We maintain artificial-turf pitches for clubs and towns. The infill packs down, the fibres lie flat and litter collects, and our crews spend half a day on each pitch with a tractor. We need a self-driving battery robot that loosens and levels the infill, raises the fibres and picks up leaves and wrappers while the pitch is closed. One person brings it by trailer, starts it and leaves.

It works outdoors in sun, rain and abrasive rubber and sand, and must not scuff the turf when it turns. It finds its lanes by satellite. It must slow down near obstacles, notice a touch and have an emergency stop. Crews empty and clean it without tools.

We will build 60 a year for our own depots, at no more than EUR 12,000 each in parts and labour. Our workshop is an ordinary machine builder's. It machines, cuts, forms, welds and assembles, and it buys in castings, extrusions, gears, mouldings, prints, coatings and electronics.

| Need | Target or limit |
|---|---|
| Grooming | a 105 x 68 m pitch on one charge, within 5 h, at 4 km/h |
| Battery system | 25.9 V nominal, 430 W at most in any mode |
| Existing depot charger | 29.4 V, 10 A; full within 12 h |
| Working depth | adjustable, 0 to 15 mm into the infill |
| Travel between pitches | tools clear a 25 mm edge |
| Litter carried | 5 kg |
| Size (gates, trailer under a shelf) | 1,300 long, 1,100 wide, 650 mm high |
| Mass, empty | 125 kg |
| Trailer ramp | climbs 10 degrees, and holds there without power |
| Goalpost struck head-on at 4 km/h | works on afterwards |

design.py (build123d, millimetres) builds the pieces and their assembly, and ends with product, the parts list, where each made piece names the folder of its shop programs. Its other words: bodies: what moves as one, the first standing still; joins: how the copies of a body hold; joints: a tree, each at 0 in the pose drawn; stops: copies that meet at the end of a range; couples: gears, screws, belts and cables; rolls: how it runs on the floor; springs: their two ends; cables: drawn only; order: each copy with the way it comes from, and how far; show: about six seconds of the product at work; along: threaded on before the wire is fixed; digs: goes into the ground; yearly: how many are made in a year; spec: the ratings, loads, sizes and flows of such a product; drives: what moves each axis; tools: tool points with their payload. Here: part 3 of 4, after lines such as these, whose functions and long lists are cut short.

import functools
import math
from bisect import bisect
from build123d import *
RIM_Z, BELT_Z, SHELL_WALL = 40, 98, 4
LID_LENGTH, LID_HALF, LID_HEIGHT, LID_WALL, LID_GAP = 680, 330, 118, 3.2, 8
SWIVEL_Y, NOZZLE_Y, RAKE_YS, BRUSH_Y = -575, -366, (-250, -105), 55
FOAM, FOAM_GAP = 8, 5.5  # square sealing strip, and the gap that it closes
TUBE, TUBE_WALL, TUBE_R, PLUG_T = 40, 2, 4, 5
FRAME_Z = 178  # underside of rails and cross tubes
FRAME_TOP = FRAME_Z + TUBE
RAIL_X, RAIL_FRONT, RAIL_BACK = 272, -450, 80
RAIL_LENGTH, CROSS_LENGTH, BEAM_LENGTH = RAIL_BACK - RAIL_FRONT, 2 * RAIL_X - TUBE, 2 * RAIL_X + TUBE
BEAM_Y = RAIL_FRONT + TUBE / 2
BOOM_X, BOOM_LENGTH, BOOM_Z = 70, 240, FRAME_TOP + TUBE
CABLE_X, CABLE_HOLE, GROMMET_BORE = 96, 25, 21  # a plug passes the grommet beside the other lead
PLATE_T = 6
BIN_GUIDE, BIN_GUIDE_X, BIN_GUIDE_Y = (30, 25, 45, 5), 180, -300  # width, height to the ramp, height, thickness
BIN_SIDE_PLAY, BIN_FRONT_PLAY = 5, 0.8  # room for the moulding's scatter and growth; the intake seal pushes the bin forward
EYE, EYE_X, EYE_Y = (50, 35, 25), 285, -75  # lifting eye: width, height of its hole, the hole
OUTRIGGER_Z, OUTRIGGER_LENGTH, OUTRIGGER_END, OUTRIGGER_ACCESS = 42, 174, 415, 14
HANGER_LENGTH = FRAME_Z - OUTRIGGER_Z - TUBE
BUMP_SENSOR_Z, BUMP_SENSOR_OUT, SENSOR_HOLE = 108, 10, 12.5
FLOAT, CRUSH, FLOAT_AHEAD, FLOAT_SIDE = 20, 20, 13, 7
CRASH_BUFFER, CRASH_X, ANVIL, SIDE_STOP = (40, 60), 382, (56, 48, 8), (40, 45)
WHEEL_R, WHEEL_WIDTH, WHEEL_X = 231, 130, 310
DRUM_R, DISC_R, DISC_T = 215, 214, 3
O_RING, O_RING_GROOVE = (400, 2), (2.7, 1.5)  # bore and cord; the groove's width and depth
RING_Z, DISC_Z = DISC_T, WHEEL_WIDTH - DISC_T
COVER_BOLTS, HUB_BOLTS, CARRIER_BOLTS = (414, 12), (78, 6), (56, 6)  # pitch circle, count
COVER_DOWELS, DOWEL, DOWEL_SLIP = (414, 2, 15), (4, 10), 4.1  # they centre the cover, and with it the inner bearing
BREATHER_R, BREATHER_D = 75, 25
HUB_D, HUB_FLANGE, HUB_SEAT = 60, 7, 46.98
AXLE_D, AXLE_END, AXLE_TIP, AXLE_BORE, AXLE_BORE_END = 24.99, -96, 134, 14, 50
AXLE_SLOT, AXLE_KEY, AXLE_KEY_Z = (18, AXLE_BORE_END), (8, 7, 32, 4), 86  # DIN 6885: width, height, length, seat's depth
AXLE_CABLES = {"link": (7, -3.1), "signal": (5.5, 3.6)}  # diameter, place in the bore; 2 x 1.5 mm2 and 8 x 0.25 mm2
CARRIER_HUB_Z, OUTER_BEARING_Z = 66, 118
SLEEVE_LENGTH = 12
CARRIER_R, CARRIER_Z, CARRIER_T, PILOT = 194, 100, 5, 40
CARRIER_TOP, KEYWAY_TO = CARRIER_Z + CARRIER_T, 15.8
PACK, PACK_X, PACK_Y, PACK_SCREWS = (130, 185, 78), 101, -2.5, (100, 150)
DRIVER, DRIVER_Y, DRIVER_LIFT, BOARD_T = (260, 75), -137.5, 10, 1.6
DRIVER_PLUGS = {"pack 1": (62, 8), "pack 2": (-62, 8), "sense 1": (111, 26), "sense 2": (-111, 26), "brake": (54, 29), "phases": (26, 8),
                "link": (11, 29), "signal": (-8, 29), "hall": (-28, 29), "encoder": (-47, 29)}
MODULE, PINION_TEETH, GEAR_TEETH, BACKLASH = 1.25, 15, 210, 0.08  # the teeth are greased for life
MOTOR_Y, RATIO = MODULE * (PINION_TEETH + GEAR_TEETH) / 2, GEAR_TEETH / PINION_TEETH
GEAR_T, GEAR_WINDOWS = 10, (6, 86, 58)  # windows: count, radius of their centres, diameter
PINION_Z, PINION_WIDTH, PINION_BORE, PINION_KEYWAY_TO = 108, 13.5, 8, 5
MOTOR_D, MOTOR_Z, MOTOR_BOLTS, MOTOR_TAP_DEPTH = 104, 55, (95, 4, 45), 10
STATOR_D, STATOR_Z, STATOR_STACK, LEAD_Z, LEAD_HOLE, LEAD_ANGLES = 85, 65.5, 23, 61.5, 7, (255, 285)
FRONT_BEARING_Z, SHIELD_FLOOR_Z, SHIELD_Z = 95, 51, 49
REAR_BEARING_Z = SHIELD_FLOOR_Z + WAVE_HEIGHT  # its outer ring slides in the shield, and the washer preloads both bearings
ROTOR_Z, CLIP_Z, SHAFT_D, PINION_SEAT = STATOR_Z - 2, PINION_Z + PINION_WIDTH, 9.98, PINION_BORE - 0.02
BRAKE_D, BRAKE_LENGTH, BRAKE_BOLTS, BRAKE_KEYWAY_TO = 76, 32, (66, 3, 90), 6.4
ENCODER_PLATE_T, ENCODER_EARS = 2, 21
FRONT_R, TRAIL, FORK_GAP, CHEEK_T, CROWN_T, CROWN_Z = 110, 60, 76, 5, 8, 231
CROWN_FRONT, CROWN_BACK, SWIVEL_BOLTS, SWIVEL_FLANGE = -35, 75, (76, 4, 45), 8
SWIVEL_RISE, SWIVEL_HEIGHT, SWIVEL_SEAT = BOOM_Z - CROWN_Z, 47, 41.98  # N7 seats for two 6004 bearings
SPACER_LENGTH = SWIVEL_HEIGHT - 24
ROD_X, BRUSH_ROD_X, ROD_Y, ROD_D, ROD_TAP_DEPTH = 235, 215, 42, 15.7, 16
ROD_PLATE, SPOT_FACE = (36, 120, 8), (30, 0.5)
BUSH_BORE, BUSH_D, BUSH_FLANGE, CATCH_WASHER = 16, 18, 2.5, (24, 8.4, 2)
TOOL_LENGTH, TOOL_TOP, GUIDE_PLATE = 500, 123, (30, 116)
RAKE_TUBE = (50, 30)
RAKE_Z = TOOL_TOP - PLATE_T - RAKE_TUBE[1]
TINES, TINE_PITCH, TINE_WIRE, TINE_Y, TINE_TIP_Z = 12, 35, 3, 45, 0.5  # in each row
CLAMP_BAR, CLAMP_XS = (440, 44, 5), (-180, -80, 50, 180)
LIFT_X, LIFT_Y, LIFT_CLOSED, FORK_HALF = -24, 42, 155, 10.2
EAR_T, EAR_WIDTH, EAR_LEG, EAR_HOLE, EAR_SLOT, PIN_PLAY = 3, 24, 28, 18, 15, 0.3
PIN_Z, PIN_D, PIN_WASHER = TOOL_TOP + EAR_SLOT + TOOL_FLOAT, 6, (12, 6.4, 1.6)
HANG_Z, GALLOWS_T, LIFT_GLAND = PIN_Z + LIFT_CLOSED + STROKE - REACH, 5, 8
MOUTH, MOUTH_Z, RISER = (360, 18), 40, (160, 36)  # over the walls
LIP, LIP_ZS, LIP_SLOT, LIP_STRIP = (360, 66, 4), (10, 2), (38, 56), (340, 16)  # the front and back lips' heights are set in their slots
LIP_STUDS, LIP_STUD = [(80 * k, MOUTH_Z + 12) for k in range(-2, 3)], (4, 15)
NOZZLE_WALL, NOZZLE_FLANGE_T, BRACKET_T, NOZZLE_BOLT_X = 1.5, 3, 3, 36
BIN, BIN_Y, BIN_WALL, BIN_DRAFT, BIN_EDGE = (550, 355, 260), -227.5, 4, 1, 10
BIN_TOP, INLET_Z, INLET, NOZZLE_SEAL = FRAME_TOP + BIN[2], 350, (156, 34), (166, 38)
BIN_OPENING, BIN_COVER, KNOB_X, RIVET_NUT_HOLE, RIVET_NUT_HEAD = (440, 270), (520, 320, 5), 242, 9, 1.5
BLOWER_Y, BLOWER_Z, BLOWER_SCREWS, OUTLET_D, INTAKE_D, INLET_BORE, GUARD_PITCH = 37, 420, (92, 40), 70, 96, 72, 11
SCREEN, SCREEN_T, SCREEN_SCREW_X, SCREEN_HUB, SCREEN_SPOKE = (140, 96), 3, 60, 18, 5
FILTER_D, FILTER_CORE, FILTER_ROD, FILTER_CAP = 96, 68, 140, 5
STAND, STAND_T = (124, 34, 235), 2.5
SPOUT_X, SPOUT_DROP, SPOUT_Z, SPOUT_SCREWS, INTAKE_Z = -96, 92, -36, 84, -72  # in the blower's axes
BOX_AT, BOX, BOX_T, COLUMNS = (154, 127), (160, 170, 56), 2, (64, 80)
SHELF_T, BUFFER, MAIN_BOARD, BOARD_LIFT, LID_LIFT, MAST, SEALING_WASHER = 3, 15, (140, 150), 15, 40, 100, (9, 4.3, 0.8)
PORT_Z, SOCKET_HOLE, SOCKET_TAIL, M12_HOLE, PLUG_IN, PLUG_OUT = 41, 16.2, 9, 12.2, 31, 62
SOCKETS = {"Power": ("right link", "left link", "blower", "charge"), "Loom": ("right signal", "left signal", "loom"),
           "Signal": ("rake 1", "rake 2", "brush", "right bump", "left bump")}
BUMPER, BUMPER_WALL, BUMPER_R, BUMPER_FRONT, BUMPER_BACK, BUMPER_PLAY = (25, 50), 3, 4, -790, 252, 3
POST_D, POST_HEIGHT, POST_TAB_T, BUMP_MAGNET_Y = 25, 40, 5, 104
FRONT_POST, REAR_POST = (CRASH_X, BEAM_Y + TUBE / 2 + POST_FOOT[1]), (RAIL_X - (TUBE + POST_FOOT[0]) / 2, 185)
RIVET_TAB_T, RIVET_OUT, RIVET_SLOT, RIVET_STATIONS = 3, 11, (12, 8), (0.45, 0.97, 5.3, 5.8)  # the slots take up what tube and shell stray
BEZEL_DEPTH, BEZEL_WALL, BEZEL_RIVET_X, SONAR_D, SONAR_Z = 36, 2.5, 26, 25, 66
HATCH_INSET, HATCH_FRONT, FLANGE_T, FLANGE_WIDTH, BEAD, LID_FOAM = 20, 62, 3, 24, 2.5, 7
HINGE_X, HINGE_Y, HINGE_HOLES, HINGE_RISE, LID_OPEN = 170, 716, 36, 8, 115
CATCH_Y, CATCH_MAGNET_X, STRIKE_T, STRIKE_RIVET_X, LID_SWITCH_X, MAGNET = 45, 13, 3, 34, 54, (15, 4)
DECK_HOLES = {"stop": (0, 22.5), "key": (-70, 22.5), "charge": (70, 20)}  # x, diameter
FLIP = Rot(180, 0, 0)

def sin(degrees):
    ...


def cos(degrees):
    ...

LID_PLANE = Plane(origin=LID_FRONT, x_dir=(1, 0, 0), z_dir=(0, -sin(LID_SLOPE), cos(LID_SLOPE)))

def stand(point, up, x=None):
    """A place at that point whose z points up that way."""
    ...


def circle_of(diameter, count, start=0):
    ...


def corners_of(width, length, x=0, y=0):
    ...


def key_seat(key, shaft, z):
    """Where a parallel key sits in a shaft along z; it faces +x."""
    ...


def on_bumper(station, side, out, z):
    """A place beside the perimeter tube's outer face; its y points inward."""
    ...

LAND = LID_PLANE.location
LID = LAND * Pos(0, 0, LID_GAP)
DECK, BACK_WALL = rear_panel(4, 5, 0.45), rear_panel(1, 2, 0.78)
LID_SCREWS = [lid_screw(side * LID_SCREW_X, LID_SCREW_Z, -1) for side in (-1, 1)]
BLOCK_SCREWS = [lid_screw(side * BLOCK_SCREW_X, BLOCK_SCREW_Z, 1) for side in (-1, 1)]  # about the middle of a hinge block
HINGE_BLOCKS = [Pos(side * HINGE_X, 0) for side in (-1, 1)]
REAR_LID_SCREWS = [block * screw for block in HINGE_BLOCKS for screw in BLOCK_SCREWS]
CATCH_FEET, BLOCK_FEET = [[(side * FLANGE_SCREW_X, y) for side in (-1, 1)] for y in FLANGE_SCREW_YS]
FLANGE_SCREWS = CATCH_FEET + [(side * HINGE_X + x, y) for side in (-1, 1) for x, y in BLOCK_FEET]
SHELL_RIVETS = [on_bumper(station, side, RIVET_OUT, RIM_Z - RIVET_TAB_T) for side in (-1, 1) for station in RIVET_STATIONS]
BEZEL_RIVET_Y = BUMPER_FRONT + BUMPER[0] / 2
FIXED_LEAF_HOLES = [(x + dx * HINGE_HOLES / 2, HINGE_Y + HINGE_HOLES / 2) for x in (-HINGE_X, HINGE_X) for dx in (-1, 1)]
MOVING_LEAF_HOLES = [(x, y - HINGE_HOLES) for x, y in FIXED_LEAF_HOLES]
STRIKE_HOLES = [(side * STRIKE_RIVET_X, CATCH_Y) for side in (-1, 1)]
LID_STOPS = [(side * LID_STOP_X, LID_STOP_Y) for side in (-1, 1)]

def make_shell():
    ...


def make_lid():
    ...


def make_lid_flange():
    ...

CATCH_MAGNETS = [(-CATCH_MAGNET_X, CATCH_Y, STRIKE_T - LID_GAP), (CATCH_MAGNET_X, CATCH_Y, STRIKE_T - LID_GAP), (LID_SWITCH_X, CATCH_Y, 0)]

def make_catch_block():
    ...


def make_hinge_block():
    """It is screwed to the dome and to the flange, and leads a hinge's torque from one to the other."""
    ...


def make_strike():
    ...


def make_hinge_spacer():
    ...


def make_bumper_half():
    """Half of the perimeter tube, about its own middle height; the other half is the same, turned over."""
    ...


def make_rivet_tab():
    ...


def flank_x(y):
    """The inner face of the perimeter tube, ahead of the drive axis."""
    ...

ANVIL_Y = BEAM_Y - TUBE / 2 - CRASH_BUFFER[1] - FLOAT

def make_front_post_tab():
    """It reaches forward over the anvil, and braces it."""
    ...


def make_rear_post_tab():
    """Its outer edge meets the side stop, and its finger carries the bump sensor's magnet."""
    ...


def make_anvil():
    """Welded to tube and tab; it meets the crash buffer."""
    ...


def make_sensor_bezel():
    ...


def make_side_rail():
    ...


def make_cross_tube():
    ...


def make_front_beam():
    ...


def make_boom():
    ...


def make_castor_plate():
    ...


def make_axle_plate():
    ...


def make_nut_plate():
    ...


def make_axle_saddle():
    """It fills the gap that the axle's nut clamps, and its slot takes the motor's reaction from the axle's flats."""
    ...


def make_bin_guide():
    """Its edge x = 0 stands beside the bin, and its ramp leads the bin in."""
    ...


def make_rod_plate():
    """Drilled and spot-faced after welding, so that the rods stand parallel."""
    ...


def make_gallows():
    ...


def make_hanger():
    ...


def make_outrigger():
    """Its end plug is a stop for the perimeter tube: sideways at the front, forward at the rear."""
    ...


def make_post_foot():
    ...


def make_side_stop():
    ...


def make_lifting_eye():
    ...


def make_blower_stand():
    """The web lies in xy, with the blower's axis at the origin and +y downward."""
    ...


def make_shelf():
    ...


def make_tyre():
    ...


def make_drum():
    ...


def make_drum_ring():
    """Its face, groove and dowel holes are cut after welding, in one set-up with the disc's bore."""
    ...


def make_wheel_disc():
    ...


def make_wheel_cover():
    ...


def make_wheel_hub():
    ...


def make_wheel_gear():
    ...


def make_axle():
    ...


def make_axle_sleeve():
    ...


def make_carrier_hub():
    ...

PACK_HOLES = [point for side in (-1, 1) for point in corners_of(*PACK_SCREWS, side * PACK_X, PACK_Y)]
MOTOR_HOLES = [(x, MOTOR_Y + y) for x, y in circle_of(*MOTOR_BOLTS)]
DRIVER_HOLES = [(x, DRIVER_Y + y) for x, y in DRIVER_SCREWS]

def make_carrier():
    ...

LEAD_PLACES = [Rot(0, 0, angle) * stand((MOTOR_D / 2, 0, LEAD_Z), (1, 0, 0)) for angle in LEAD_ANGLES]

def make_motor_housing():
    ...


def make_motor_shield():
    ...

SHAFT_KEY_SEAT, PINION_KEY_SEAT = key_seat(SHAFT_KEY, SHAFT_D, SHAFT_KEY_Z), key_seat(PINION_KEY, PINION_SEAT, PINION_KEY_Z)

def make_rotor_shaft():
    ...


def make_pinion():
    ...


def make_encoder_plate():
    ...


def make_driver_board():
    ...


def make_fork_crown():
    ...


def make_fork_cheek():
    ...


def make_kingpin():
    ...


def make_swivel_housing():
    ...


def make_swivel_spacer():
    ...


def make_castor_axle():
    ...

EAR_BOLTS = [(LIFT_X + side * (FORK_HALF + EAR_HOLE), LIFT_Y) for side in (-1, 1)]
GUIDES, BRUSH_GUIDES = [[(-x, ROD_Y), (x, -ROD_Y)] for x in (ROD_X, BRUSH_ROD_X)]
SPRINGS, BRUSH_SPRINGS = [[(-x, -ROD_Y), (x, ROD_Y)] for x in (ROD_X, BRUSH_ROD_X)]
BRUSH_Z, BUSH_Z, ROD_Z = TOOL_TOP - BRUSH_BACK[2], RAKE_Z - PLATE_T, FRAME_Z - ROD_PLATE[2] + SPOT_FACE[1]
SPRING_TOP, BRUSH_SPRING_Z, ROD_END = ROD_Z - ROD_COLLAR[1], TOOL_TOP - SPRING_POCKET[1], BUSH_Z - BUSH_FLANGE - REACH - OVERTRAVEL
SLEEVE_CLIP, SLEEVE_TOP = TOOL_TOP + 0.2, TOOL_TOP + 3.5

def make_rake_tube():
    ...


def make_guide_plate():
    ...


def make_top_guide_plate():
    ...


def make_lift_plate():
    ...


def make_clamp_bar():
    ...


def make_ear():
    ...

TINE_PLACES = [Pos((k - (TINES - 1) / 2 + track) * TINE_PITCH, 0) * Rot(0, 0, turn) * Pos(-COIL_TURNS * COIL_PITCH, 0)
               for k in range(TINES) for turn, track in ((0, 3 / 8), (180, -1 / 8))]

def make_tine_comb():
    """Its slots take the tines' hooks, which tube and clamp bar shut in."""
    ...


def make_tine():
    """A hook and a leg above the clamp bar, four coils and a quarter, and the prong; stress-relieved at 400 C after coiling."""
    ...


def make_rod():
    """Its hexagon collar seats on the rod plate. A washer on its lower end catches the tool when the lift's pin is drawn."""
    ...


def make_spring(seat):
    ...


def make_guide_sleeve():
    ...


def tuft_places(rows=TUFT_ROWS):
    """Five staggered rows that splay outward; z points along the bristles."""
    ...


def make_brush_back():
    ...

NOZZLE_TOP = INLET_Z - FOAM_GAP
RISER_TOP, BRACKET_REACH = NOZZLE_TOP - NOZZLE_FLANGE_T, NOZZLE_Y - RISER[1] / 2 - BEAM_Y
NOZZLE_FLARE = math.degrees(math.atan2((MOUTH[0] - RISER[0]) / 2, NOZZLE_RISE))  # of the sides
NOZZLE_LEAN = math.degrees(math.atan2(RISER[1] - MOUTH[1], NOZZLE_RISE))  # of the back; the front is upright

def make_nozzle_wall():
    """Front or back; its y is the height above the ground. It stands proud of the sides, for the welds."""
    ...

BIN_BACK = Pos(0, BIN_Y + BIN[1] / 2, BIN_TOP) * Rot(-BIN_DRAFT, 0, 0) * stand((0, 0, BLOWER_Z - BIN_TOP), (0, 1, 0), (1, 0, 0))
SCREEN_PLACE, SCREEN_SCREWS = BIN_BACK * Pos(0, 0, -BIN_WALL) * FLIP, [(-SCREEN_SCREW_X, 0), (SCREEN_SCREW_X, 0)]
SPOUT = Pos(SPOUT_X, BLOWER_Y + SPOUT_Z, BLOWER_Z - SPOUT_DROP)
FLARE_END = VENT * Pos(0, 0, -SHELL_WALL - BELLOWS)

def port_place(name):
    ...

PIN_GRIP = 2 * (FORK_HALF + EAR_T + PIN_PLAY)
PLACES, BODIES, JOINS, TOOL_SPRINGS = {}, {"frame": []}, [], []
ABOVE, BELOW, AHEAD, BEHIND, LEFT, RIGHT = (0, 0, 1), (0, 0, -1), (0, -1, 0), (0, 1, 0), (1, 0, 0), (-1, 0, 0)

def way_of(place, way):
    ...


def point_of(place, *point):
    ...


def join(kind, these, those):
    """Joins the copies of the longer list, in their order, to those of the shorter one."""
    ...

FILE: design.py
class Bench:
    """The steps of one group. Places and ways are in the axes of home; with no way, a copy comes along its own z."""

    def __init__(self, home=Location(), body="frame"):
        self.home, self.body, self.steps = home, body, []

    def copy(self, piece, place, body=None):
        PLACES.setdefault(piece, []).append(self.home * place)
        name = f"{piece}-{len(PLACES[piece])}"
        BODIES.setdefault(body or self.body, []).append(name)
        return name

    def put(self, piece, *places, way=None, travel=30, body=None, **how):
        names, by_way = [self.copy(piece, place, body) for place in places], {}
        for name, place in zip(names, places):
            by_way.setdefault(tuple(way_of(self.home, way) if way else way_of(self.home * place, ABOVE)), []).append(name)
        self.steps += [{"put": copies, **(how or {"from": list(start), "travel": travel})} for start, copies in by_way.items()]
        return names

    def unit(self, *parts, way, travel=30):
        """The parts of one bought unit: piece, place and, where it moves, body."""
        names = [self.copy(*part) for part in parts]
        self.steps.append({"put": names, "from": way_of(self.home, way), "travel": travel})
        return [[name] for name in names]

    def take(self, name, bench, way, travel):
        self.steps += [{"group": name, "steps": bench.steps}, {"put": ["@" + name], "from": way_of(self.home, way), "travel": travel}]

    def bearing(self, name, place, inner, outer, way, travel):
        return self.unit((name + " inner ring", place, inner), (name + " outer ring", place, outer), way=way, travel=travel)

    def buffer(self, name, place, height, way):
        """A rubber buffer with a stud at each end."""
        return self.unit((name + " plate", place), (name, place), (name + " plate", place * Pos(0, 0, height) * FLIP), way=way)


def at(points, z, turn=Location()):
    return [Pos(x, y, z) * turn for x, y in points]


TOOLS = {"rake 1": Pos(0, RAKE_YS[0]), "rake 2": Pos(0, RAKE_YS[1]) * Rot(0, 0, 180), "brush": Pos(0, BRUSH_Y)}
WHEELS = {"left": stand((WHEEL_X, 0, WHEEL_R), LEFT, BEHIND), "right": stand((-WHEEL_X, 0, WHEEL_R), RIGHT, AHEAD)}
OUTRIGGER_MIDDLE = OUTRIGGER_Z + TUBE / 2
POSTS = [(side * x, y) for x, y in (FRONT_POST, REAR_POST) for side in (1, -1)]
POST_Z = RIM_Z + BUMPER[1] - POST_HEIGHT
BLOWER = stand((0, BLOWER_Y, BLOWER_Z), BEHIND, LEFT)
CONTROLLER = Pos(*BOX_AT, FRAME_TOP + SHELF_T + BUFFER)
INNER_PLATE_Z, OUTER_PLATE_Z = RAIL_X - TUBE / 2 - PLATE_T - WHEEL_X, RAIL_X + TUBE / 2 - WHEEL_X  # in the wheel's z
BUMP_SENSORS = [stand((side * RAIL_X, BRUSH_Y + TUBE / 2 + BUMP_SENSOR_OUT, BUMP_SENSOR_Z), BEHIND) for side in (1, -1)]


def rods_of(name):
    """A tool's guide rods, its springs' rods, and the height of the springs' seats."""
    return (BRUSH_GUIDES, BRUSH_SPRINGS, BRUSH_SPRING_Z) if name == "brush" else (GUIDES, SPRINGS, RAKE_Z)


def build_frame(robot):
    """MAG-welded in a jig, with a mandrel through both axle seats; then the rods' seats are drilled and faced, and it is powder-coated as one."""
    middle, upright = FRAME_Z + TUBE / 2, Rot(0, 0, 90)
    rails = robot.put("Side rail", *[Pos(side * RAIL_X, (RAIL_FRONT + RAIL_BACK) / 2, middle) * upright for side in (1, -1)])
    crosses = robot.put("Cross tube", *[Pos(0, y, middle) for y in (*RAKE_YS, BRUSH_Y)], travel=50)
    beam = robot.put("Front beam", Pos(0, BEAM_Y, middle + TUBE))
    boom_y = BEAM_Y + TUBE / 2 - BOOM_LENGTH / 2
    booms = robot.put("Boom", *[Pos(side * BOOM_X, boom_y, middle + 2 * TUBE) * upright for side in (1, -1)])
    for rail in rails:
        join("weld", crosses + beam, [rail])
    join("weld", booms, beam)
    join("weld", booms, robot.put("Castor plate", Pos(0, SWIVEL_Y, BOOM_Z - CROWN_T), way=BELOW))
    seats = lambda z: [wheel * Pos(0, 0, z) for wheel in WHEELS.values()]
    saddles = robot.put("Axle saddle", *seats(INNER_PLATE_Z + PLATE_T), way=ABOVE)
    for plates in (robot.put("Axle plate", *seats(OUTER_PLATE_Z)), robot.put("Nut plate", *seats(INNER_PLATE_Z), way=ABOVE, travel=80)):
        join("weld", plates, rails)
        join("weld", plates, saddles)
    taper = lambda foot: (BIN_TOP - foot - BIN_GUIDE[1]) * sin(BIN_DRAFT)
    beside = [stand((side * (BIN[0] / 2 - taper(FRAME_TOP) + BIN_SIDE_PLAY), BIN_GUIDE_Y + side * BIN_GUIDE[3] / 2, FRAME_TOP), (0, -side, 0), (side, 0, 0)) for side in (1, -1)]
    before = [stand((side * BIN_GUIDE_X + BIN_GUIDE[3] / 2, BIN_Y - BIN[1] / 2 + taper(BOOM_Z) - BIN_FRONT_PLAY, BOOM_Z), RIGHT, AHEAD) for side in (1, -1)]
    join("weld", robot.put("Bin guide", *beside, *before, way=ABOVE), rails + 2 * beam)
    eyes = [*[stand((side * EYE_X - PLATE_T / 2, EYE_Y, FRAME_TOP + EYE[1]), LEFT, BEHIND) for side in (1, -1)], stand((0, BEAM_Y + PLATE_T / 2, BOOM_Z + EYE[1]), AHEAD, LEFT)]
    join("weld", robot.put("Lifting eye", *eyes, way=ABOVE), rails + beam)
    rod_plates = [TOOLS[name] * Pos(x, 0, FRAME_Z - ROD_PLATE[2]) for name in TOOLS for x, y in rods_of(name)[0]]
    join("weld", robot.put("Rod plate", *rod_plates, way=BELOW), crosses)
    forks = [tool * stand((LIFT_X + x, 0, FRAME_TOP), LEFT, BEHIND) for tool in TOOLS.values() for x in (FORK_HALF, -FORK_HALF - GALLOWS_T)]
    join("weld", robot.put("Gallows", *forks, way=ABOVE), crosses)
    join("weld", robot.put("Blower stand", BLOWER, way=ABOVE, travel=150), crosses[2:])
    join("weld", robot.put("Shelf", Pos(*BOX_AT, FRAME_TOP)), crosses[2:])
    hangers = robot.put("Hanger", *[stand((side * RAIL_X, y, FRAME_Z - HANGER_LENGTH / 2), BEHIND, ABOVE) for y in (BEAM_Y, BRUSH_Y) for side in (1, -1)], way=BELOW)
    join("weld", hangers, rails + rails)
    rear_end = BUMPER_BACK - BUMPER[0] - FLOAT_AHEAD - PLUG_T
    arms = [*[stand((side * (OUTRIGGER_END - OUTRIGGER_LENGTH / 2), BEAM_Y, OUTRIGGER_MIDDLE), BEHIND, (side, 0, 0)) for side in (1, -1)],
            *[Pos(side * RAIL_X, rear_end - OUTRIGGER_LENGTH / 2, OUTRIGGER_MIDDLE) * upright for side in (1, -1)]]
    outriggers = robot.put("Outrigger", *arms, way=BELOW)
    join("weld", outriggers, hangers)
    join("weld", robot.put("Post foot", *at(POSTS, POST_Z - PLATE_T)), outriggers)
    lugs = [stand((side * (RAIL_X + TUBE / 2), REAR_POST[1], POST_Z + POST_HEIGHT + 10 - SIDE_STOP[1] / 2), (side, 0, 0), BEHIND) for side in (1, -1)]
    join("weld", robot.put("Side stop", *lugs), outriggers[2:])
    ends = [*[stand((side * RAIL_X, y, middle), way, LEFT) for side in (1, -1) for y, way in ((RAIL_FRONT, AHEAD), (RAIL_BACK, BEHIND))],
            *[stand((side * BEAM_LENGTH / 2, BEAM_Y, middle + TUBE), (side, 0, 0), ABOVE) for side in (1, -1)],
            *[stand((side * BOOM_X, boom_y + end * BOOM_LENGTH / 2, middle + 2 * TUBE), (0, end, 0), LEFT) for side in (1, -1) for end in (1, -1)],
            *[arm * stand((end * OUTRIGGER_LENGTH / 2, 0, 0), (end, 0, 0), ABOVE) for arm in arms for end in (1, -1)]]
    join("press", robot.put("Frame plug", *ends, travel=15), rails + beam + booms + outriggers)
    grommets = [stand((CABLE_X, y + end * TUBE / 2, middle), (0, end, 0)) for y in (RAKE_YS[1], BRUSH_Y) for end in (1, -1)]
    join("snap", robot.put("Grommet", *grommets, travel=10), crosses[1:])
    for side in (1, -1):
        seat = stand((side * CRASH_X, BEAM_Y - TUBE / 2, OUTRIGGER_MIDDLE), AHEAD)
        robot.unit(("Crash buffer plate", seat), ("Crash buffer", seat), way=AHEAD)
        robot.put("Cap screw M8x12", seat * Pos(0, 0, -TUBE_WALL) * FLIP, travel=55)
    robot.put("Bump sensor", *BUMP_SENSORS, way=AHEAD, travel=65)
    robot.put("Nut M12", *[sensor * place for sensor in BUMP_SENSORS for place in (Pos(0, 0, -BUMP_SENSOR_OUT), Pos(0, 0, -BUMP_SENSOR_OUT - TUBE) * FLIP)], travel=15)


def build_rake(bench):
    tube_middle = RAKE_Z + RAKE_TUBE[1] / 2
    carrier = bench.put("Rake tube", Pos(0, 0, tube_middle))
    upper = bench.put("Top guide plate", *[Rot(0, 0, turn) * Pos(-ROD_X, 0, TOOL_TOP - PLATE_T) for turn in (0, 180)])
    lower = bench.put("Guide plate", *at([(-ROD_X, 0), (ROD_X, 0)], RAKE_Z, FLIP))
    join("weld", upper + lower + bench.put("Lift plate", Pos(0, 0, TOOL_TOP - PLATE_T)), carrier)
    join("press", bench.put("Bush", *at(GUIDES, TOOL_TOP), *at(GUIDES, BUSH_Z, FLIP), travel=12), upper + lower)
    join("press", bench.put("Rake plug", *[stand((end * TOOL_LENGTH / 2, 0, tube_middle), (end, 0, 0), BEHIND) for end in (1, -1)], travel=15), carrier)
    bench.put("Tine", *TINE_PLACES, way=BELOW)
    bar_z, bolts = RAKE_Z - TINE_WIRE - CLAMP_BAR[2], [(x, 0) for x in CLAMP_XS]
    bench.put("Tine comb", Pos(0, 0, RAKE_Z - TINE_WIRE), way=BELOW, travel=90)
    bench.put("Clamp bar", Pos(0, 0, bar_z), way=BELOW, travel=90)
    bench.put("Cap screw M6x20", *at(bolts, RAKE_Z + TUBE_WALL), travel=55)
    bench.put("Nut M6", *at(bolts, bar_z, FLIP))
    put_ears(bench, "Bolt M6x10")


def put_ears(bench, bolt):
    bench.put("Ear", *[Pos(LIFT_X, LIFT_Y, TOOL_TOP) * Rot(0, 0, turn) * Pos(FORK_HALF, 0) for turn in (0, 180)])
    bench.put(bolt, *at(EAR_BOLTS, TOOL_TOP + EAR_T), travel=40)


def build_brush(bench):
    back = bench.put("Brush back", Location())
    join("press", bench.put("Tuft", *tuft_places(), travel=15), back)  # each is punched in with a staple that bites into the back
    sleeves = bench.put("Guide sleeve", *at(BRUSH_GUIDES, 0), way=BELOW, travel=130)
    bench.put("Circlip 25", *at(BRUSH_GUIDES, SLEEVE_CLIP), travel=10)
    join("press", bench.put("Bush", *at(BRUSH_GUIDES, SLEEVE_TOP), *at(BRUSH_GUIDES, BUSH_Z, FLIP), travel=12), 2 * sleeves)
    put_ears(bench, "Bolt M6x35")
    bench.put("Nut M6", *at(EAR_BOLTS, BRUSH_Z, FLIP), travel=12)


def hang_lift(robot, name):
    home, half = TOOLS[name], FORK_HALF + GALLOWS_T
    lift = home * stand((LIFT_X, LIFT_Y, HANG_Z), BELOW, AHEAD)
    robot.unit(("Lift housing", lift), ("Lift motor", lift * Pos(-38, 0, 44)), ("Lift rod", lift * Pos(0, 0, HANG_Z - PIN_Z), name + " rod"), way=BELOW, travel=190)
    robot.put("Cap screw M6x40", home * stand((LIFT_X - half, LIFT_Y, HANG_Z), RIGHT), travel=45)
    robot.put("Lock nut M6", home * stand((LIFT_X + half, LIFT_Y, HANG_Z), LEFT), travel=15)


def hang_tool(robot, name):
    home, tool, kind = TOOLS[name], Bench(TOOLS[name], name), name.split()[0].title()
    guides, springs, seat = rods_of(name)
    under = lambda points, z, turn=Location(): [home * place for place in at(points, z, turn)]
    robot.put(kind + " rod", *under(guides + springs, ROD_Z), way=BELOW)
    robot.put("Lock nut M12", *under(guides + springs, FRAME_Z), travel=20)
    for spring, point in zip(robot.put(kind + " spring", *under(springs, seat), way=BELOW, travel=115), springs):
        TOOL_SPRINGS.append({"copy": spring, "from": [name, point_of(home, *point, seat)], "to": ["frame", point_of(home, *point, SPRING_TOP)]})
    build_brush(tool) if name == "brush" else build_rake(tool)
    robot.take(name, tool, BELOW, 80)
    robot.put("Catch washer", *under(guides, ROD_END, FLIP), travel=10)
    robot.put("Bolt M8x16", *under(guides, ROD_END - CATCH_WASHER[2], FLIP), travel=20)
    pin = home * stand((LIFT_X - PIN_GRIP / 2, LIFT_Y, PIN_Z), RIGHT, AHEAD)
    robot.put("Clevis pin", pin, travel=35, body=name + " rod")
    robot.put("Washer M6", pin * Pos(0, 0, -PIN_GRIP) * FLIP, travel=10, body=name + " rod")
    robot.put("E-clip", pin * Pos(0, 0, -PIN_GRIP - PIN_WASHER[2]) * FLIP, way=ABOVE, travel=10, body=name + " rod")


def build_motor(home, rotor):
    motor, shaft = Bench(home), Bench(home * Rot(0, 0, (270 + (GEAR_TEETH / 4 - 0.5) % 1 * 360 / PINION_TEETH) % (360 / PINION_TEETH)), rotor)
    turn = home.inverse() * shaft.home  # the pinion's teeth stand in the gear's gaps
    housing = motor.put("Motor housing", Location())
    stack = Pos(0, 0, STATOR_Z)
    stator, windings, sensors = motor.unit(("Stator", stack), ("Windings", stack), ("Hall board", stack * Pos(0, 0, -6.7)), way=BELOW, travel=45)
    join("glue", stator + sensors, housing + windings)
    spindle = shaft.put("Rotor shaft", Location())
    join("glue", shaft.put("Rotor", Pos(0, 0, ROTOR_Z), travel=65), spindle)
    for z, way in ((FRONT_BEARING_Z, ABOVE), (REAR_BEARING_Z, BELOW)):
        join("press", shaft.bearing("Motor bearing", Pos(0, 0, z), rotor, "frame", way, 55)[0], spindle)
    motor.take(rotor, shaft, BELOW, 75)
    motor.put("Wave washer", Pos(0, 0, SHIELD_FLOOR_Z), way=BELOW, travel=55)
    motor.put("Motor shield", Location(), way=BELOW, travel=55)
    motor.put("Cap screw M4x12", *at(circle_of(*MOTOR_BOLTS), SHIELD_Z, FLIP))
    motor.put("Shaft key", turn * SHAFT_KEY_SEAT, body=rotor)
    motor.put("Pinion key", turn * PINION_KEY_SEAT, body=rotor)
    brake, back = Pos(0, 0, SHIELD_Z) * Rot(0, 180, 0), SHIELD_Z - BRAKE_LENGTH - ENCODER_PLATE_T
    motor.unit(("Brake body", brake), ("Brake armature", brake * Pos(0, 0, 5.5)), ("Brake disc", turn * Pos(0, 0, SHIELD_Z) * FLIP, rotor), way=BELOW, travel=45)
    motor.put("Encoder plate", Pos(0, 0, back), way=BELOW)
    motor.put("Cap screw M4x40", *at(circle_of(*BRAKE_BOLTS), back, FLIP), travel=45)
    join("glue", motor.unit(("Encoder body", Pos(0, 0, back) * FLIP), ("Encoder disc", Pos(0, 0, back) * FLIP, rotor), way=BELOW)[1], spindle)
    motor.put("Button screw M3x5", *at(circle_of(2 * ENCODER_EARS, 2), back - 3, FLIP))
    motor.put("Pinion", turn * Pos(0, 0, PINION_Z), body=rotor)
    motor.put("Circlip 8", Pos(0, 0, CLIP_Z), travel=10, body=rotor)
    return motor


def build_carrier(home, side):
    """All that stands still inside a wheel."""
    carrier, down = Bench(home), Rot(0, 0, -90)
    carrier.put("Carrier", Pos(0, 0, CARRIER_Z))
    carrier.put("Carrier hub", down, way=BELOW)
    carrier.put("Button screw M6x16", *at(circle_of(*CARRIER_BOLTS), CARRIER_TOP))
    axle = Bench(home)
    join("glue", axle.put("Axle", down), axle.put("Potting", Pos(0, 0, AXLE_END + 1), in_place="poured"))
    axle.put("Axle key", down * key_seat(AXLE_KEY, AXLE_D, AXLE_KEY_Z))
    carrier.take(side + " axle", axle, BELOW, 75)
    carrier.take(side + " motor", build_motor(home * Pos(0, MOTOR_Y), side + " rotor"), BELOW, 30)
    carrier.put("Button screw M4x12", *at(MOTOR_HOLES, CARRIER_TOP))
    carrier.put("Standoff M4x10", *at(DRIVER_HOLES, CARRIER_Z - DRIVER_LIFT), way=BELOW)
    carrier.put("Button screw M4x10", *at(DRIVER_HOLES, CARRIER_TOP))
    carrier.put("Driver board", DRIVER_PLACE)
    carrier.put("Button screw M4x6", *at(DRIVER_HOLES, CARRIER_Z - DRIVER_LIFT - BOARD_T, FLIP))
    carrier.put("Battery pack", *at([(-PACK_X, PACK_Y), (PACK_X, PACK_Y)], CARRIER_Z), way=BELOW)
    carrier.put("Button screw M5x12", *at(PACK_HOLES, CARRIER_TOP))
    return carrier


DRIVER_PLACE = Pos(0, DRIVER_Y, CARRIER_Z - DRIVER_LIFT) * Rot(0, 180, 0)


def fit_hub(bench, name, place, way):
    """The bearing is pressed in on the bench, with the hub on an anvil; its inner ring is a sliding fit on the axle."""
    hub = Bench(bench.home * place, bench.body)
    copy = hub.put("Wheel hub", Location())
    join("press", hub.bearing("Wheel bearing", Pos(0, 0, OUTER_BEARING_Z - DISC_Z), "frame", bench.body, ABOVE, 30)[1], copy)
    bench.take(name, hub, way, 30)
    return copy

def fit_wheel(robot, side):  # sealant beds the hubs' flanges, their screws and the axle's sleeve
    home, body = WHEELS[side], side + " wheel"
    wheel, bolts = Bench(home, body), circle_of(*HUB_BOLTS)
    drum = wheel.put("Drum", Pos(0, 0, RING_Z))
    ring_copy = wheel.put("Drum ring", Pos(0, 0, RING_Z), way=BELOW)
    join("weld", ring_copy + wheel.put("Wheel disc", Pos(0, 0, DISC_Z)), drum)  # TIG, dressed flush
    join("glue", wheel.put("Tyre", Location(), travel=WHEEL_WIDTH + 5), drum)
    join("press", wheel.put("Dowel", *at(circle_of(*COVER_DOWELS), 0), way=BELOW, travel=12), ring_copy)
    outer = fit_hub(wheel, side + " outer hub", Pos(0, 0, DISC_Z), BELOW)
    wheel.put("Wheel gear", Pos(0, 0, DISC_Z - HUB_FLANGE - GEAR_T), way=BELOW)
    wheel.put("Button screw M6x20", *at(bolts, WHEEL_WIDTH))
    wheel.take(side + " carrier", build_carrier(home, side), BELOW, 140)
    wheel.put("Circlip 25", Pos(0, 0, WHEEL_WIDTH), travel=15, body="frame")
    join("press", wheel.put("Hub cap", Pos(0, 0, DISC_Z + 4)), outer)
    wheel.put("O-ring", Pos(0, 0, RING_Z + O_RING_GROOVE[1] - O_RING[1] / 2), way=BELOW)
    cover = Bench(home, body)
    cover.put("Wheel cover", Location())
    inner = fit_hub(cover, side + " inner hub", Pos(0, 0, DISC_T) * FLIP, ABOVE)
    cover.put("Button screw M6x20", *at(bolts, 0, FLIP))
    cover.put("Nut M6", *at(bolts, DISC_T + HUB_FLANGE))
    cover.put("Breather", Pos(0, BREATHER_R) * FLIP, travel=15)
    cover.put("Breather nut", Pos(0, BREATHER_R, DISC_T), travel=15)
    wheel.take(side + " cover", cover, BELOW, 120)
    wheel.put("Button screw M5x10", *at(circle_of(*COVER_BOLTS), 0, FLIP))
    wheel.put("Axle sleeve", Pos(0, 0, -SLEEVE_LENGTH), way=BELOW, travel=100, body="frame")
    join("press", wheel.put("Shaft seal", Pos(0, 0, DISC_T - 4) * FLIP, travel=100), inner)
    robot.take(body, wheel, way_of(home, ABOVE), 90)
    robot.put("Washer M24", home * Pos(0, 0, INNER_PLATE_Z) * FLIP, travel=35)
    robot.put("Axle nut", home * Pos(0, 0, INNER_PLATE_Z - 4) * FLIP, travel=35)


def fit_castor(robot):
    seat = Pos(0, SWIVEL_Y, BOOM_Z)
    swivel, fork = Bench(seat), Bench(Pos(0, SWIVEL_Y), "fork")
    housing = swivel.put("Swivel housing", Location())
    join("press", swivel.bearing("Swivel bearing", Location(), "fork", "frame", BELOW, 30)[1], housing)
    swivel.put("Swivel spacer", Pos(0, 0, 12), travel=40, body="fork")
    join("press", swivel.bearing("Swivel bearing", Pos(0, 0, 12 + SPACER_LENGTH), "fork", "frame", ABOVE, 30)[1], housing)
    robot.take("swivel", swivel, ABOVE, 50)
    bolts = [(x, SWIVEL_Y + y) for x, y in circle_of(*SWIVEL_BOLTS)]
    robot.put("Bolt M8x25", *at(bolts, BOOM_Z + SWIVEL_FLANGE))
    robot.put("Nut M8", *at(bolts, BOOM_Z - CROWN_T, FLIP))
    crown, across = fork.put("Fork crown", Pos(0, 0, CROWN_Z)), lambda x: stand((x, TRAIL, FRONT_R), LEFT, BEHIND)
    join("weld", fork.put("Kingpin", Pos(0, 0, CROWN_Z)) + fork.put("Fork cheek", across(FORK_GAP / 2), across(-FORK_GAP / 2 - CHEEK_T), way=BELOW), crown)
    wheel = Bench(fork.home, "front wheel")
    wheel.unit(("Front rim", across(0)), ("Front bearings", across(0)), ("Front tyre", across(0)), way=ABOVE)
    wheel.put("Castor axle", across(-FORK_GAP / 2), travel=80, body="fork")
    fork.take("front wheel", wheel, BELOW, 140)
    fork.put("Bolt M8x16", *[stand((side * (FORK_GAP / 2 + CHEEK_T), TRAIL, FRONT_R), (side, 0, 0)) for side in (1, -1)])
    robot.take("fork", fork, BELOW, 70)
    robot.put("Circlip 20", seat * Pos(0, 0, SWIVEL_HEIGHT), travel=10, body="fork")


def fit_vacuum(robot):
    bolts = [(side * NOZZLE_BOLT_X, BEAM_Y) for side in (-1, 1)]
    nozzle, half = Bench(Pos(0, NOZZLE_Y)), RISER[1] / 2
    slants = [stand((side * RISER[0] / 2, NOZZLE_WALL - half, RISER_TOP), (-cos(NOZZLE_FLARE), 0, -side * sin(NOZZLE_FLARE)), BEHIND) for side in (1, -1)]
    sides = nozzle.put("Nozzle side", slants[0], slants[1] * Pos(0, 0, -NOZZLE_WALL))
    faces = [stand((0, side * (half - NOZZLE_WALL), RISER_TOP), (0, side, 0), (-side, 0, 0)) * Rot(lean, 0, 0) * Pos(0, -RISER_TOP) for side, lean in ((-1, 0), (1, NOZZLE_LEAN))]
    studs = lambda face, z: [face * place for place in at(LIP_STUDS, z)]
    walls = []
    for name, face in zip(("front wall", "back wall"), faces):
        wall = Bench(nozzle.home)
        walls += wall.put("Nozzle wall", face)
        join("press", wall.put("Lip stud", *studs(face, 0), way=way_of(face, BELOW), travel=20), walls[-1:])
        nozzle.take(name, wall, way_of(face, ABOVE), 30)
    flange = nozzle.put("Nozzle flange", Pos(0, 0, RISER_TOP))
    bracket = nozzle.put("Nozzle bracket", stand((0, -half, FRAME_TOP), BELOW, AHEAD), way=AHEAD)
    for wall in walls:
        join("weld", sides + flange, [wall])  # TIG
    join("weld", bracket, walls[:1])
    for face, z in zip(faces, LIP_ZS):
        nozzle.put("Nozzle lip", face * Pos(0, z, NOZZLE_WALL))
        nozzle.put("Lip strip", face * Pos(0, 0, NOZZLE_WALL + LIP[2]))
        nozzle.put("Lock nut M4", *studs(face, 2 * NOZZLE_WALL + LIP[2]), travel=12)
    robot.take("nozzle", nozzle, BELOW, 180)
    robot.put("Cap screw M6x16", *at(bolts, FRAME_TOP + TUBE_WALL), travel=60)
    robot.put("Nut M6", *at(bolts, FRAME_TOP - BRACKET_T, FLIP))
    join("glue", robot.put("Nozzle seal", Pos(0, NOZZLE_Y, NOZZLE_TOP)), flange)
    blower = robot.unit(("Blower housing", BLOWER), ("Impeller", BLOWER, "impeller"), way=ABOVE, travel=120)[0]
    robot.put("Button screw M5x10", *[BLOWER * place for place in at(corners_of(*BLOWER_SCREWS), STAND_T)])
    join("glue", robot.put("Intake seal", BLOWER * Pos(0, 0, INTAKE_Z) * FLIP), blower)
    exhaust = robot.put("Exhaust", SPOUT, way=RIGHT)
    robot.put("Button screw M4x10", *[SPOUT * stand((-4, 0, side * SPOUT_SCREWS / 2), RIGHT) for side in (-1, 1)], travel=15)
    join("glue", robot.put("Bellows", FLARE_END), exhaust)


def fit_bin(robot):
    bench, knobs = Bench(), [(side * KNOB_X, BIN_Y) for side in (-1, 1)]
    tub = bench.put("Bin", Location())
    screen = Bench(SCREEN_PLACE)
    screen.put("Screen", Location())
    screen.put("Filter rod", Pos(0, 0, SCREEN_T))
    screen.put("Button screw M6x12", FLIP)
    bench.steps += [{"group": "screen", "steps": screen.steps}, {"put": ["@screen"], "path": [[0, -70, 0], [0, 0, 120]]}]
    bench.put("Button screw M4x14", *[BIN_BACK * place for place in at(SCREEN_SCREWS, 0)])
    bench.put("Lock nut M4", *[SCREEN_PLACE * place for place in at(SCREEN_SCREWS, SCREEN_T)], path=[way_of(SCREEN_PLACE, (0, 0, 70)), [0, 0, 120]])
    bench.put("Filter", SCREEN_PLACE * Pos(0, 0, SCREEN_T), path=[way_of(SCREEN_PLACE, (0, 0, FILTER_ROD + 5)), [0, 0, 120]])
    bench.put("Star knob", SCREEN_PLACE * Pos(0, 0, SCREEN_T + FILTER_ROD + FILTER_CAP), travel=35)
    join("crimp", bench.put("Rivet nut", *at(knobs, BIN_TOP)), tub)
    cover, seat = Bench(), BIN_TOP + FOAM_GAP
    pane = cover.put("Bin cover", Pos(0, BIN_Y, seat))
    join("glue", cover.put("Cover spacer", *at(knobs, BIN_TOP + RIVET_NUT_HEAD), way=BELOW) + cover.put("Bin seal", Pos(0, BIN_Y, seat - FOAM), way=BELOW), pane)
    bench.take("bin cover", cover, ABOVE, 30)
    bench.put("Star knob", *at(knobs, seat + BIN_COVER[2]), travel=35)
    robot.take("bin", bench, ABOVE, 290)
    join("rests", tub, ["Cross tube-1", "Cross tube-2"])


def fit_controller(robot):
    box, columns = Bench(CONTROLLER), corners_of(*COLUMNS)
    tray = box.put("Controller box", Location())
    within = lambda name: port_place(name) * Pos(0, 0, -BOX_T) * FLIP
    box.put("Gland", port_place("antenna"), travel=12)
    box.put("Gland nut", within("antenna"), travel=10)
    for kind, names in SOCKETS.items():
        box.put(kind + " socket", *map(port_place, names), travel=18)
        box.put("Socket nut", *map(within, names), travel=15)
    for place in at(columns, -BUFFER):
        box.buffer("Box buffer", place, BUFFER, BELOW)
    box.put("Standoff M4x15", *at(columns, BOX_T))
    box.put("Main board", Pos(0, 0, BOX_T + BOARD_LIFT), travel=45)
    box.put("Standoff M4x40", *at(columns, BOX_T + BOARD_LIFT + BOARD_T))
    join("glue", box.put("Box seal", Pos(0, 0, BOX[2])), tray)
    top = BOX_T + BOARD_LIFT + BOARD_T + LID_LIFT
    lid = Bench(CONTROLLER * Pos(0, 0, top))
    lid.put("Controller lid", Location())
    lid.put("Mast", Pos(0, 0, BOX_T))
    lid.put("Button screw M6x12", FLIP)  # set in sealant
    lid.put("Ground plate", Pos(0, 0, BOX_T + MAST))
    lid.put("Antenna", Pos(0, 0, 2 * BOX_T + MAST))
    box.take("controller lid", lid, ABOVE, 30)
    box.put("Sealing washer", *at(columns, top + BOX_T))
    box.put("Button screw M4x10", *at(columns, top + BOX_T + SEALING_WASHER[2]))
    robot.take("controller", box, ABOVE, 30)
    robot.put("Lock nut M4", *[CONTROLLER * place for place in at(columns, -BUFFER - SHELF_T, FLIP)], travel=12)
    # The plugs of the shell's two leads are listed with the others; they go in by hand through the hatch once the shell is on
    for kind, names in SOCKETS.items():
        robot.put(kind + " plug", *[CONTROLLER * port_place(name) for name in names], travel=12)


SONAR = stand((0, BUMPER_FRONT - 0.3 - BEZEL_DEPTH, SONAR_Z), AHEAD)
DISTRIBUTOR = BACK_WALL * Pos(0, 0, -SHELL_WALL) * FLIP


def build_bumper():
    """The perimeter tube, bent soft, TIG-welded and then aged, with the rubber posts on which the shell floats."""
    bumper, middle, top = Bench(), Pos(0, 0, RIM_Z + BUMPER[1] / 2), RIM_Z + BUMPER[1]
    halves = bumper.put("Bumper half", middle * Rot(0, 180, 0), way=RIGHT) + bumper.put("Bumper half", middle, way=LEFT)
    join("weld", halves[:1], halves[1:])
    join("weld", bumper.put("Rivet tab", *SHELL_RIVETS, way=BELOW), halves)
    tabs = [Pos(x, y, top) if x > 0 else Pos(x, y, top + POST_TAB_T) * Rot(0, 180, 0) for x, y in POSTS]
    front, rear = bumper.put("Front post tab", *tabs[:2], way=ABOVE), bumper.put("Rear post tab", *tabs[2:], way=ABOVE)
    join("weld", front + rear, 2 * halves[::-1])
    anvil_x = flank_x(ANVIL_Y - ANVIL[2]) - ANVIL[0] / 2
    anvils = bumper.put("Anvil", *[stand((side * anvil_x, ANVIL_Y, top - ANVIL[1] / 2), AHEAD, LEFT) for side in (1, -1)], way=BEHIND)
    join("weld", 2 * anvils, front + halves[::-1])
    for post in at(POSTS, POST_Z):
        bumper.buffer("Shell post", post, POST_HEIGHT, BELOW)
    bumper.put("Nut M8", *at(POSTS, top + POST_TAB_T))
    join("glue", bumper.put("Magnet", *at([(side * RAIL_X, BUMP_MAGNET_Y) for side in (1, -1)], top + POST_TAB_T)), rear)
    sensor = Bench()
    bezel = sensor.put("Sensor bezel", Location())
    join("glue", sensor.put("Sonar", SONAR), bezel)
    bumper.take("sensor", sensor, AHEAD, 30)
    join("stake", bumper.put("Short rivet", *at([(-BEZEL_RIVET_X, BEZEL_RIVET_Y), (BEZEL_RIVET_X, BEZEL_RIVET_Y)], RIM_Z - RIVET_TAB_T, FLIP)), halves)
    return bumper


def build_lid():
    lid = Bench(LID, "lid")
    dome, bead, catch = lid.put("Lid", Location()), lid.put("Lid bead", Location(), way=BELOW), Bench(LID, "lid")
    block = catch.put("Catch block", Location())
    inserts = lambda screws, feet: [*[screw * Pos(0, 0, -LID_WALL - 0.5) for screw in screws], *at(feet, 0, FLIP)]
    join("press", catch.put("Insert M5", *inserts(LID_SCREWS, CATCH_FEET), travel=12), block)
    join("glue", catch.put("Magnet", *[Pos(*point) for point in CATCH_MAGNETS], way=BELOW), block)
    lid.take("catch", catch, BELOW, 45)
    for k, place in enumerate(HINGE_BLOCKS, 1):
        brace = Bench(LID * place, "lid")
        block = brace.put("Hinge block", Location())
        join("press", brace.put("Insert M5", *inserts(BLOCK_SCREWS, BLOCK_FEET), travel=12), block)
        lid.take(f"hinge block {k}", brace, BELOW, 45)
    lid.put("Button screw M5x12", *LID_SCREWS, *REAR_LID_SCREWS)
    rim = Bench(LID, "lid")
    flange = rim.put("Lid flange", Pos(0, 0, -FLANGE_T))
    join("press", rim.put("Clinch nut", *at(MOVING_LEAF_HOLES, -FLANGE_T, FLIP)), flange)
    join("glue", bead, dome + flange)
    lid.take("rim", rim, BELOW, 30)
    lid.put("Button screw M5x10", *at(FLANGE_SCREWS, -FLANGE_T, FLIP))
    join("glue", lid.put("Lid seal", Pos(0, 0, -FLANGE_T - LID_FOAM), way=BELOW), flange)
    for hinge in [Pos(x, HINGE_Y) * Rot(0, 0, -90) for x in (-HINGE_X, HINGE_X)]:
        lid.unit(("Hinge moving leaf", hinge), ("Hinge fixed leaf", hinge, "frame"), ("Hinge pin", hinge * stand((0, -29.5, HINGE_RISE), BEHIND), "frame"), way=ABOVE, travel=10)
    lid.put("Sunk screw M6x14", *at(MOVING_LEAF_HOLES, 7), travel=16)
    return lid


def fit_shell(robot):
    shell, under = Bench(), lambda place: place * Pos(0, 0, -SHELL_WALL) * FLIP
    skin_copy = shell.put("Shell", Location())
    on_land = lambda points, z=0: [LAND * place for place in at(points, z)]
    deck = {name: DECK * Pos(x, 0) for name, (x, diameter) in DECK_HOLES.items()}
    outward = way_of(DECK, ABOVE)
    shell.unit(("Stop button", deck["stop"]), ("Stop head", deck["stop"]), way=outward)
    shell.put("Key switch", deck["key"])
    shell.put("Charging socket", deck["charge"], travel=40)
    shell.put("Panel nut M22", under(deck["stop"]), under(deck["key"]))
    shell.put("Panel nut M20", under(deck["charge"]), travel=35)
    for name in ("stop", "key"):
        shell.put(name.title() + " contacts", deck[name] * Pos(0, 0, -16), way=way_of(DECK, BELOW))
    join("glue", shell.put("Distributor", DISTRIBUTOR), skin_copy)
    shell.put("Strike", LAND * Pos(0, CATCH_Y))
    join("stake", shell.put("Rivet", *on_land(STRIKE_HOLES, STRIKE_T)), skin_copy)
    switch = LAND * Pos(LID_SWITCH_X, CATCH_Y)
    shell.put("Lid switch", switch * Pos(0, 0, LID_GAP - 1), travel=40)
    shell.put("Nut M8 fine", switch, under(switch))
    for place in on_land(LID_STOPS):
        shell.unit(("Lid stop plate", place), ("Lid stop", place), way=LID_PLANE.z_dir)
    shell.put("Hinge spacer", *on_land([(x, HINGE_Y + HINGE_HOLES / 2) for x in (-HINGE_X, HINGE_X)]))
    shell.take("lid", build_lid(), LID_PLANE.z_dir, 60)
    shell.put("Sunk screw M6x25", *on_land(FIXED_LEAF_HOLES, LID_GAP + 7))
    shell.put("Nut M6", *map(under, on_land(FIXED_LEAF_HOLES + LID_STOPS)), travel=20)
    shell.take("bumper", build_bumper(), BELOW, 80)
    join("stake", shell.put("Wide rivet", *[place * FLIP for place in SHELL_RIVETS]), skin_copy)
    # The shell is held back until it has passed the tyres. The frame stands on trestles, so that the posts' nuts go on from below.
    robot.steps += [{"group": "shell", "steps": shell.steps}, {"put": ["@shell"], "path": [[0, 0, 18], [0, 18, 0], [0, 0, 50], [0, 42, 0], [0, 0, 440]]}]
    robot.put("Nut M8", *at(POSTS, POST_Z - PLATE_T, FLIP), travel=20)


# Each screw without a lock nut or a serrated nut is set in medium thread locker.
ROBOT = Bench()
build_frame(ROBOT)
for hang in (hang_lift, hang_tool):
    for tool_name in TOOLS:
        hang(ROBOT, tool_name)
fit_castor(ROBOT)
for wheel_side in WHEELS:
    fit_wheel(ROBOT, wheel_side)
fit_controller(ROBOT)
fit_vacuum(ROBOT)
fit_bin(ROBOT)
fit_shell(ROBOT)


# ---- Cables; the ties that hold them to frame, carrier and perimeter tube every 200 are left out

def lead(d, *corners, finish="black rubber"):
    """A cable through these corners, which are rounded to more than three diameters."""
    points, through = [Vector(corner) for corner in corners], []
    ways = [(b - a).normalized() for a, b in zip(points, points[1:])]
    stops = [(points[0], ways[0])]
    for point, before, after in zip(points[1:], ways, ways[1:]):
        cut = 3.1 * d * math.tan(math.radians(before.get_angle(after)) / 2)
        stops += [(point - before * cut, before), (point + after * cut, after)]
    for point, way in [*stops, (points[-1], ways[-1])]:
        if not through or (point - Vector(through[-1][1])).length > 1:
            through.append(["frame", [round(c, 2) for c in point], [round(c, 4) for c in way]])
    return {"d": d, "finish": finish, "through": through}


def main_plug(name):
    """Where the cable from that port meets the main board, in the box's axes."""
    return point_of(port_place(name), 0, 0, -PLUG_IN)[:2]


def into_box(name, outside=PLUG_OUT):
    """From a point before the port, through it and down to the board."""
    plug = main_plug(name)
    return [point_of(CONTROLLER * port_place(name), 0, 0, outside), point_of(CONTROLLER, *plug, PORT_Z), point_of(CONTROLLER, *plug, BOX_T + BOARD_LIFT + BOARD_T)]


def wheel_cables(side):
    home, face = WHEELS[side], CARRIER_Z - DRIVER_LIFT - BOARD_T
    plug = lambda name, z=face: (-DRIVER_PLUGS[name][0], DRIVER_Y + DRIVER_PLUGS[name][1], z)
    inside = lambda d, *corners, **look: lead(d, *[point_of(home, *corner) for corner in corners], **look)
    lane, motor = 26, [point_of(Pos(0, MOTOR_Y) * place, 0, 0, -12) for place in LEAD_PLACES]
    cables = [inside(6, motor[0], (-lane, MOTOR_Y - lane / sin(15) * cos(15), LEAD_Z), plug("phases", LEAD_Z), plug("phases"), finish="orange rubber"),
              inside(4, motor[1], (lane, MOTOR_Y - lane / sin(15) * cos(15), LEAD_Z), plug("hall", LEAD_Z), plug("hall")),
              inside(4, (0, MOTOR_Y - BRAKE_D / 2, 32), (0, 80, 32), (-lane, 45, 32), (-lane, -106, 32), plug("brake", 60), plug("brake")),
              inside(4, (0, MOTOR_Y - 16, 10), (0, 98, 10), (lane, 58, 30), (lane, -106, 30), plug("encoder", 60), plug("encoder"))]
    for k, x in ((1, -PACK_X), (2, PACK_X)):
        power, sense, socket_y = f"pack {k}", f"sense {k}", PACK_Y - PACK[1] / 2 - 6
        cables += [inside(6, (x, socket_y, 45), (x, plug(power)[1], 45), plug(power, 45), plug(power), finish="red rubber"),
                   inside(3, (plug(sense)[0], socket_y, 45), plug(sense, 45), plug(sense))]
    for name, (d, x) in AXLE_CABLES.items():
        port, end = into_box(f"{side} {name}", 89), point_of(home, x, 0, AXLE_END)
        way_in = [point_of(home, *corner) for corner in (plug(name), plug(name, 38), (x, -45, 38), (x, 0, 38))]
        cables.append(lead(d, *way_in, (port[0][0], end[1], WHEEL_R), (*port[0][:2], WHEEL_R), *port))
    return cables


def lift_cable(name, side, lane):
    """It loops over beside its gearbox and drops toward the controller."""
    start, top = point_of(TOOLS[name], LIFT_X, LIFT_Y + 34, HANG_Z - LIFT_GLAND), HANG_Z + 9
    loop = [start, (*start[:2], top), (start[0] + side * 34, start[1], top)]
    if name == "brush":
        return lead(5, *loop, *into_box(name, BOX_AT[0] - BOX[0] / 2 - loop[2][0]))
    port, z, x = into_box(name), FRAME_Z + TUBE / 2, CABLE_X + lane
    way = [(loop[2][0], start[1], z + 4 * (side < 0)), (x, start[1], z), (x, BRUSH_Y + 50 + 2 * lane, z), (*port[0][:2], z)]
    return lead(5, *loop, *way, *port)


def shell_cables():
    port = lambda x, y, z: point_of(DISTRIBUTOR, x, y, z)
    deck = lambda name, z: point_of(DECK, DECK_HOLES[name][0], 0, z)
    along = lambda side: [point_of(on_bumper(station, side, -BUMPER[0] / 2, 99), 0, 0, 0) for station in (5.5, 5, 4.66, 4.33, 4, 3, 2.66, 2.33, 2, 1.75, 1.5, 1.25, 1)]
    tail = lambda side: [port(side * 45, 0, 9), port(side * 70, 0, 9), (side * 70, BUMPER_BACK - BUMPER[0] / 2, 99)]
    loom, charge, switch = into_box("loom"), into_box("charge"), LAND * Pos(LID_SWITCH_X, CATCH_Y)
    return [lead(6, port(14, 0, 18), port(14, 0, 45), (loom[0][0], 215, 400), (loom[0][0], 120, 450), (*loom[0][:2], 470), *loom),
            lead(7, deck("charge", -30), deck("charge", -58), (charge[0][0], 70, 434), (*charge[0][:2], 434), *charge, finish="red rubber"),
            lead(5, port(0, -16, 9), port(0, -60, 9), deck("stop", -76), deck("stop", -47), finish="yellow rubber"),
            lead(5, port(-30, -16, 9), port(-30, -60, 9), deck("key", -76), deck("key", -47)),
            lead(4, *tail(-1), *along(-1), (-50, -778, 99), (-20, -778, 125), (0, -796, 125), (0, -796, 88), point_of(SONAR, 0, 0, -18)),
            lead(4, *tail(1), *along(1), (LID_SWITCH_X, -778, 99), (LID_SWITCH_X, -745, 280), point_of(switch, 0, 0, -50), point_of(switch, 0, 0, LID_GAP - 31))]


def frame_cables():
    blower, mast = into_box("blower"), point_of(CONTROLLER, 31, 0, BOX[2] + MAST + 12)
    bump = lambda side: [point_of(BUMP_SENSORS[side < 0], 0, 0, -60), (side * RAIL_X, 6, BUMP_SENSOR_Z), (side * 297, 6, 125), (side * 297, 55, 145), (side * 297, 60, 240)]
    antenna = into_box("antenna", 42)
    return [lead(7, (*blower[0][:2], BLOWER_Z - 32), *blower), lead(4, *bump(1), *into_box("left bump")),
            lead(4, *bump(-1), (-100, 110, 245), *into_box("right bump", 145)), lead(4, mast, (antenna[0][0], *mast[1:]), *antenna)]


def copies(piece, shape):
    return [place * shape for place in PLACES[piece]]


if __name__ == "__main__":
    assembly = Compound(children=[
        *copies("Shell", make_shell()),  # Shell
        *copies("Lid", make_lid()),  # Lid
        *copies("Lid flange", make_lid_flange()),  # Lid flange
        *copies("Catch block", make_catch_block()),  # Catch block
        *copies("Hinge block", make_hinge_block()),  # Hinge block
        *copies("Strike", make_strike()),  # Strike
        *copies("Hinge spacer", make_hinge_spacer()),  # Hinge spacer
        *copies("Bumper half", make_bumper_half()),  # Bumper half
        *copies("Rivet tab", make_rivet_tab()),  # Rivet tab
        *copies("Front post tab", make_front_post_tab()),  # Front post tab
        *copies("Rear post tab", make_rear_post_tab()),  # Rear post tab
        *copies("Anvil", make_anvil()),  # Anvil
        *copies("Sensor bezel", make_sensor_bezel()),  # Sensor bezel
        *copies("Side rail", make_side_rail()),  # Side rail
        *copies("Cross tube", make_cross_tube()),  # Cross tube
        *copies("Front beam", make_front_beam()),  # Front beam
        *copies("Boom", make_boom()),  # Boom
        *copies("Castor plate", make_castor_plate()),  # Castor plate
        *copies("Axle plate", make_axle_plate()),  # Axle plate
        *copies("Nut plate", make_nut_plate()),  # Nut plate
        *copies("Axle saddle", make_axle_saddle()),  # Axle saddle
        *copies("Bin guide", make_bin_guide()),  # Bin guide
        *copies("Rod plate", make_rod_plate()),  # Rod plate
        *copies("Gallows", make_gallows()),  # Gallows
        *copies("Hanger", make_hanger()),  # Hanger
        *copies("Outrigger", make_outrigger()),  # Outrigger
        *copies("Post foot", make_post_foot()),  # Post foot
        *copies("Side stop", make_side_stop()),  # Side stop
        *copies("Lifting eye", make_lifting_eye()),  # Lifting eye
        *copies("Blower stand", make_blower_stand()),  # Blower stand
        *copies("Shelf", make_shelf()),  # Shelf
        *copies("Tyre", make_tyre()),  # Tyre
        *copies("Drum", make_drum()),  # Drum
        *copies("Drum ring", make_drum_ring()),  # Drum ring
        *copies("Wheel disc", make_wheel_disc()),  # Wheel disc
        *copies("Wheel cover", make_wheel_cover()),  # Wheel cover
        *copies("Wheel hub", make_wheel_hub()),  # Wheel hub
        *copies("Wheel gear", make_wheel_gear()),  # Wheel gear
        *copies("Axle", make_axle()),  # Axle
        *copies("Axle sleeve", make_axle_sleeve()),  # Axle sleeve
        *copies("Carrier hub", make_carrier_hub()),  # Carrier hub
        *copies("Carrier", make_carrier()),  # Carrier
        *copies("Motor housing", make_motor_housing()),  # Motor housing
        *copies("Motor shield", make_motor_shield()),  # Motor shield
        *copies("Rotor shaft", make_rotor_shaft()),  # Rotor shaft
        *copies("Pinion", make_pinion()),  # Pinion
        *copies("Encoder plate", make_encoder_plate()),  # Encoder plate
        *copies("Driver board", make_driver_board()),  # Driver board
        *copies("Fork crown", make_fork_crown()),  # Fork crown
        *copies("Fork cheek", make_fork_cheek()),  # Fork cheek
        *copies("Kingpin", make_kingpin()),  # Kingpin
        *copies("Swivel housing", make_swivel_housing()),  # Swivel housing
        *copies("Swivel spacer", make_swivel_spacer()),  # Swivel spacer
        *copies("Castor axle", make_castor_axle()),  # Castor axle
        *copies("Rake tube", make_rake_tube()),  # Rake tube
        *copies("Guide plate", make_guide_plate()),  # Guide plate
        *copies("Top guide plate", make_top_guide_plate()),  # Top guide plate
        *copies("Lift plate", make_lift_plate()),  # Lift plate
        *copies("Clamp bar", make_clamp_bar()),  # Clamp bar
        *copies("Tine comb", make_tine_comb()),  # Tine comb
        *copies("Ear", make_ear()),  # Ear
        *copies("Tine", make_tine()),  # Tine
        *copies("Rake rod", make_rod()),  # Rake rod
        *copies("Brush rod", make_rod()),  # Brush rod
        *copies("Rake spring", make_spring(RAKE_Z)),  # Rake spring
        *copies("Brush spring", make_spring(BRUSH_SPRING_Z)),  # Brush spring
        *copies("Guide sleeve", make_guide_sleeve()),  # Guide sleeve
        *copies("Brush back", make_brush_back()),  # Brush back
        *copies("Nozzle wall", make_nozzle_wall()),  # Nozzle wall
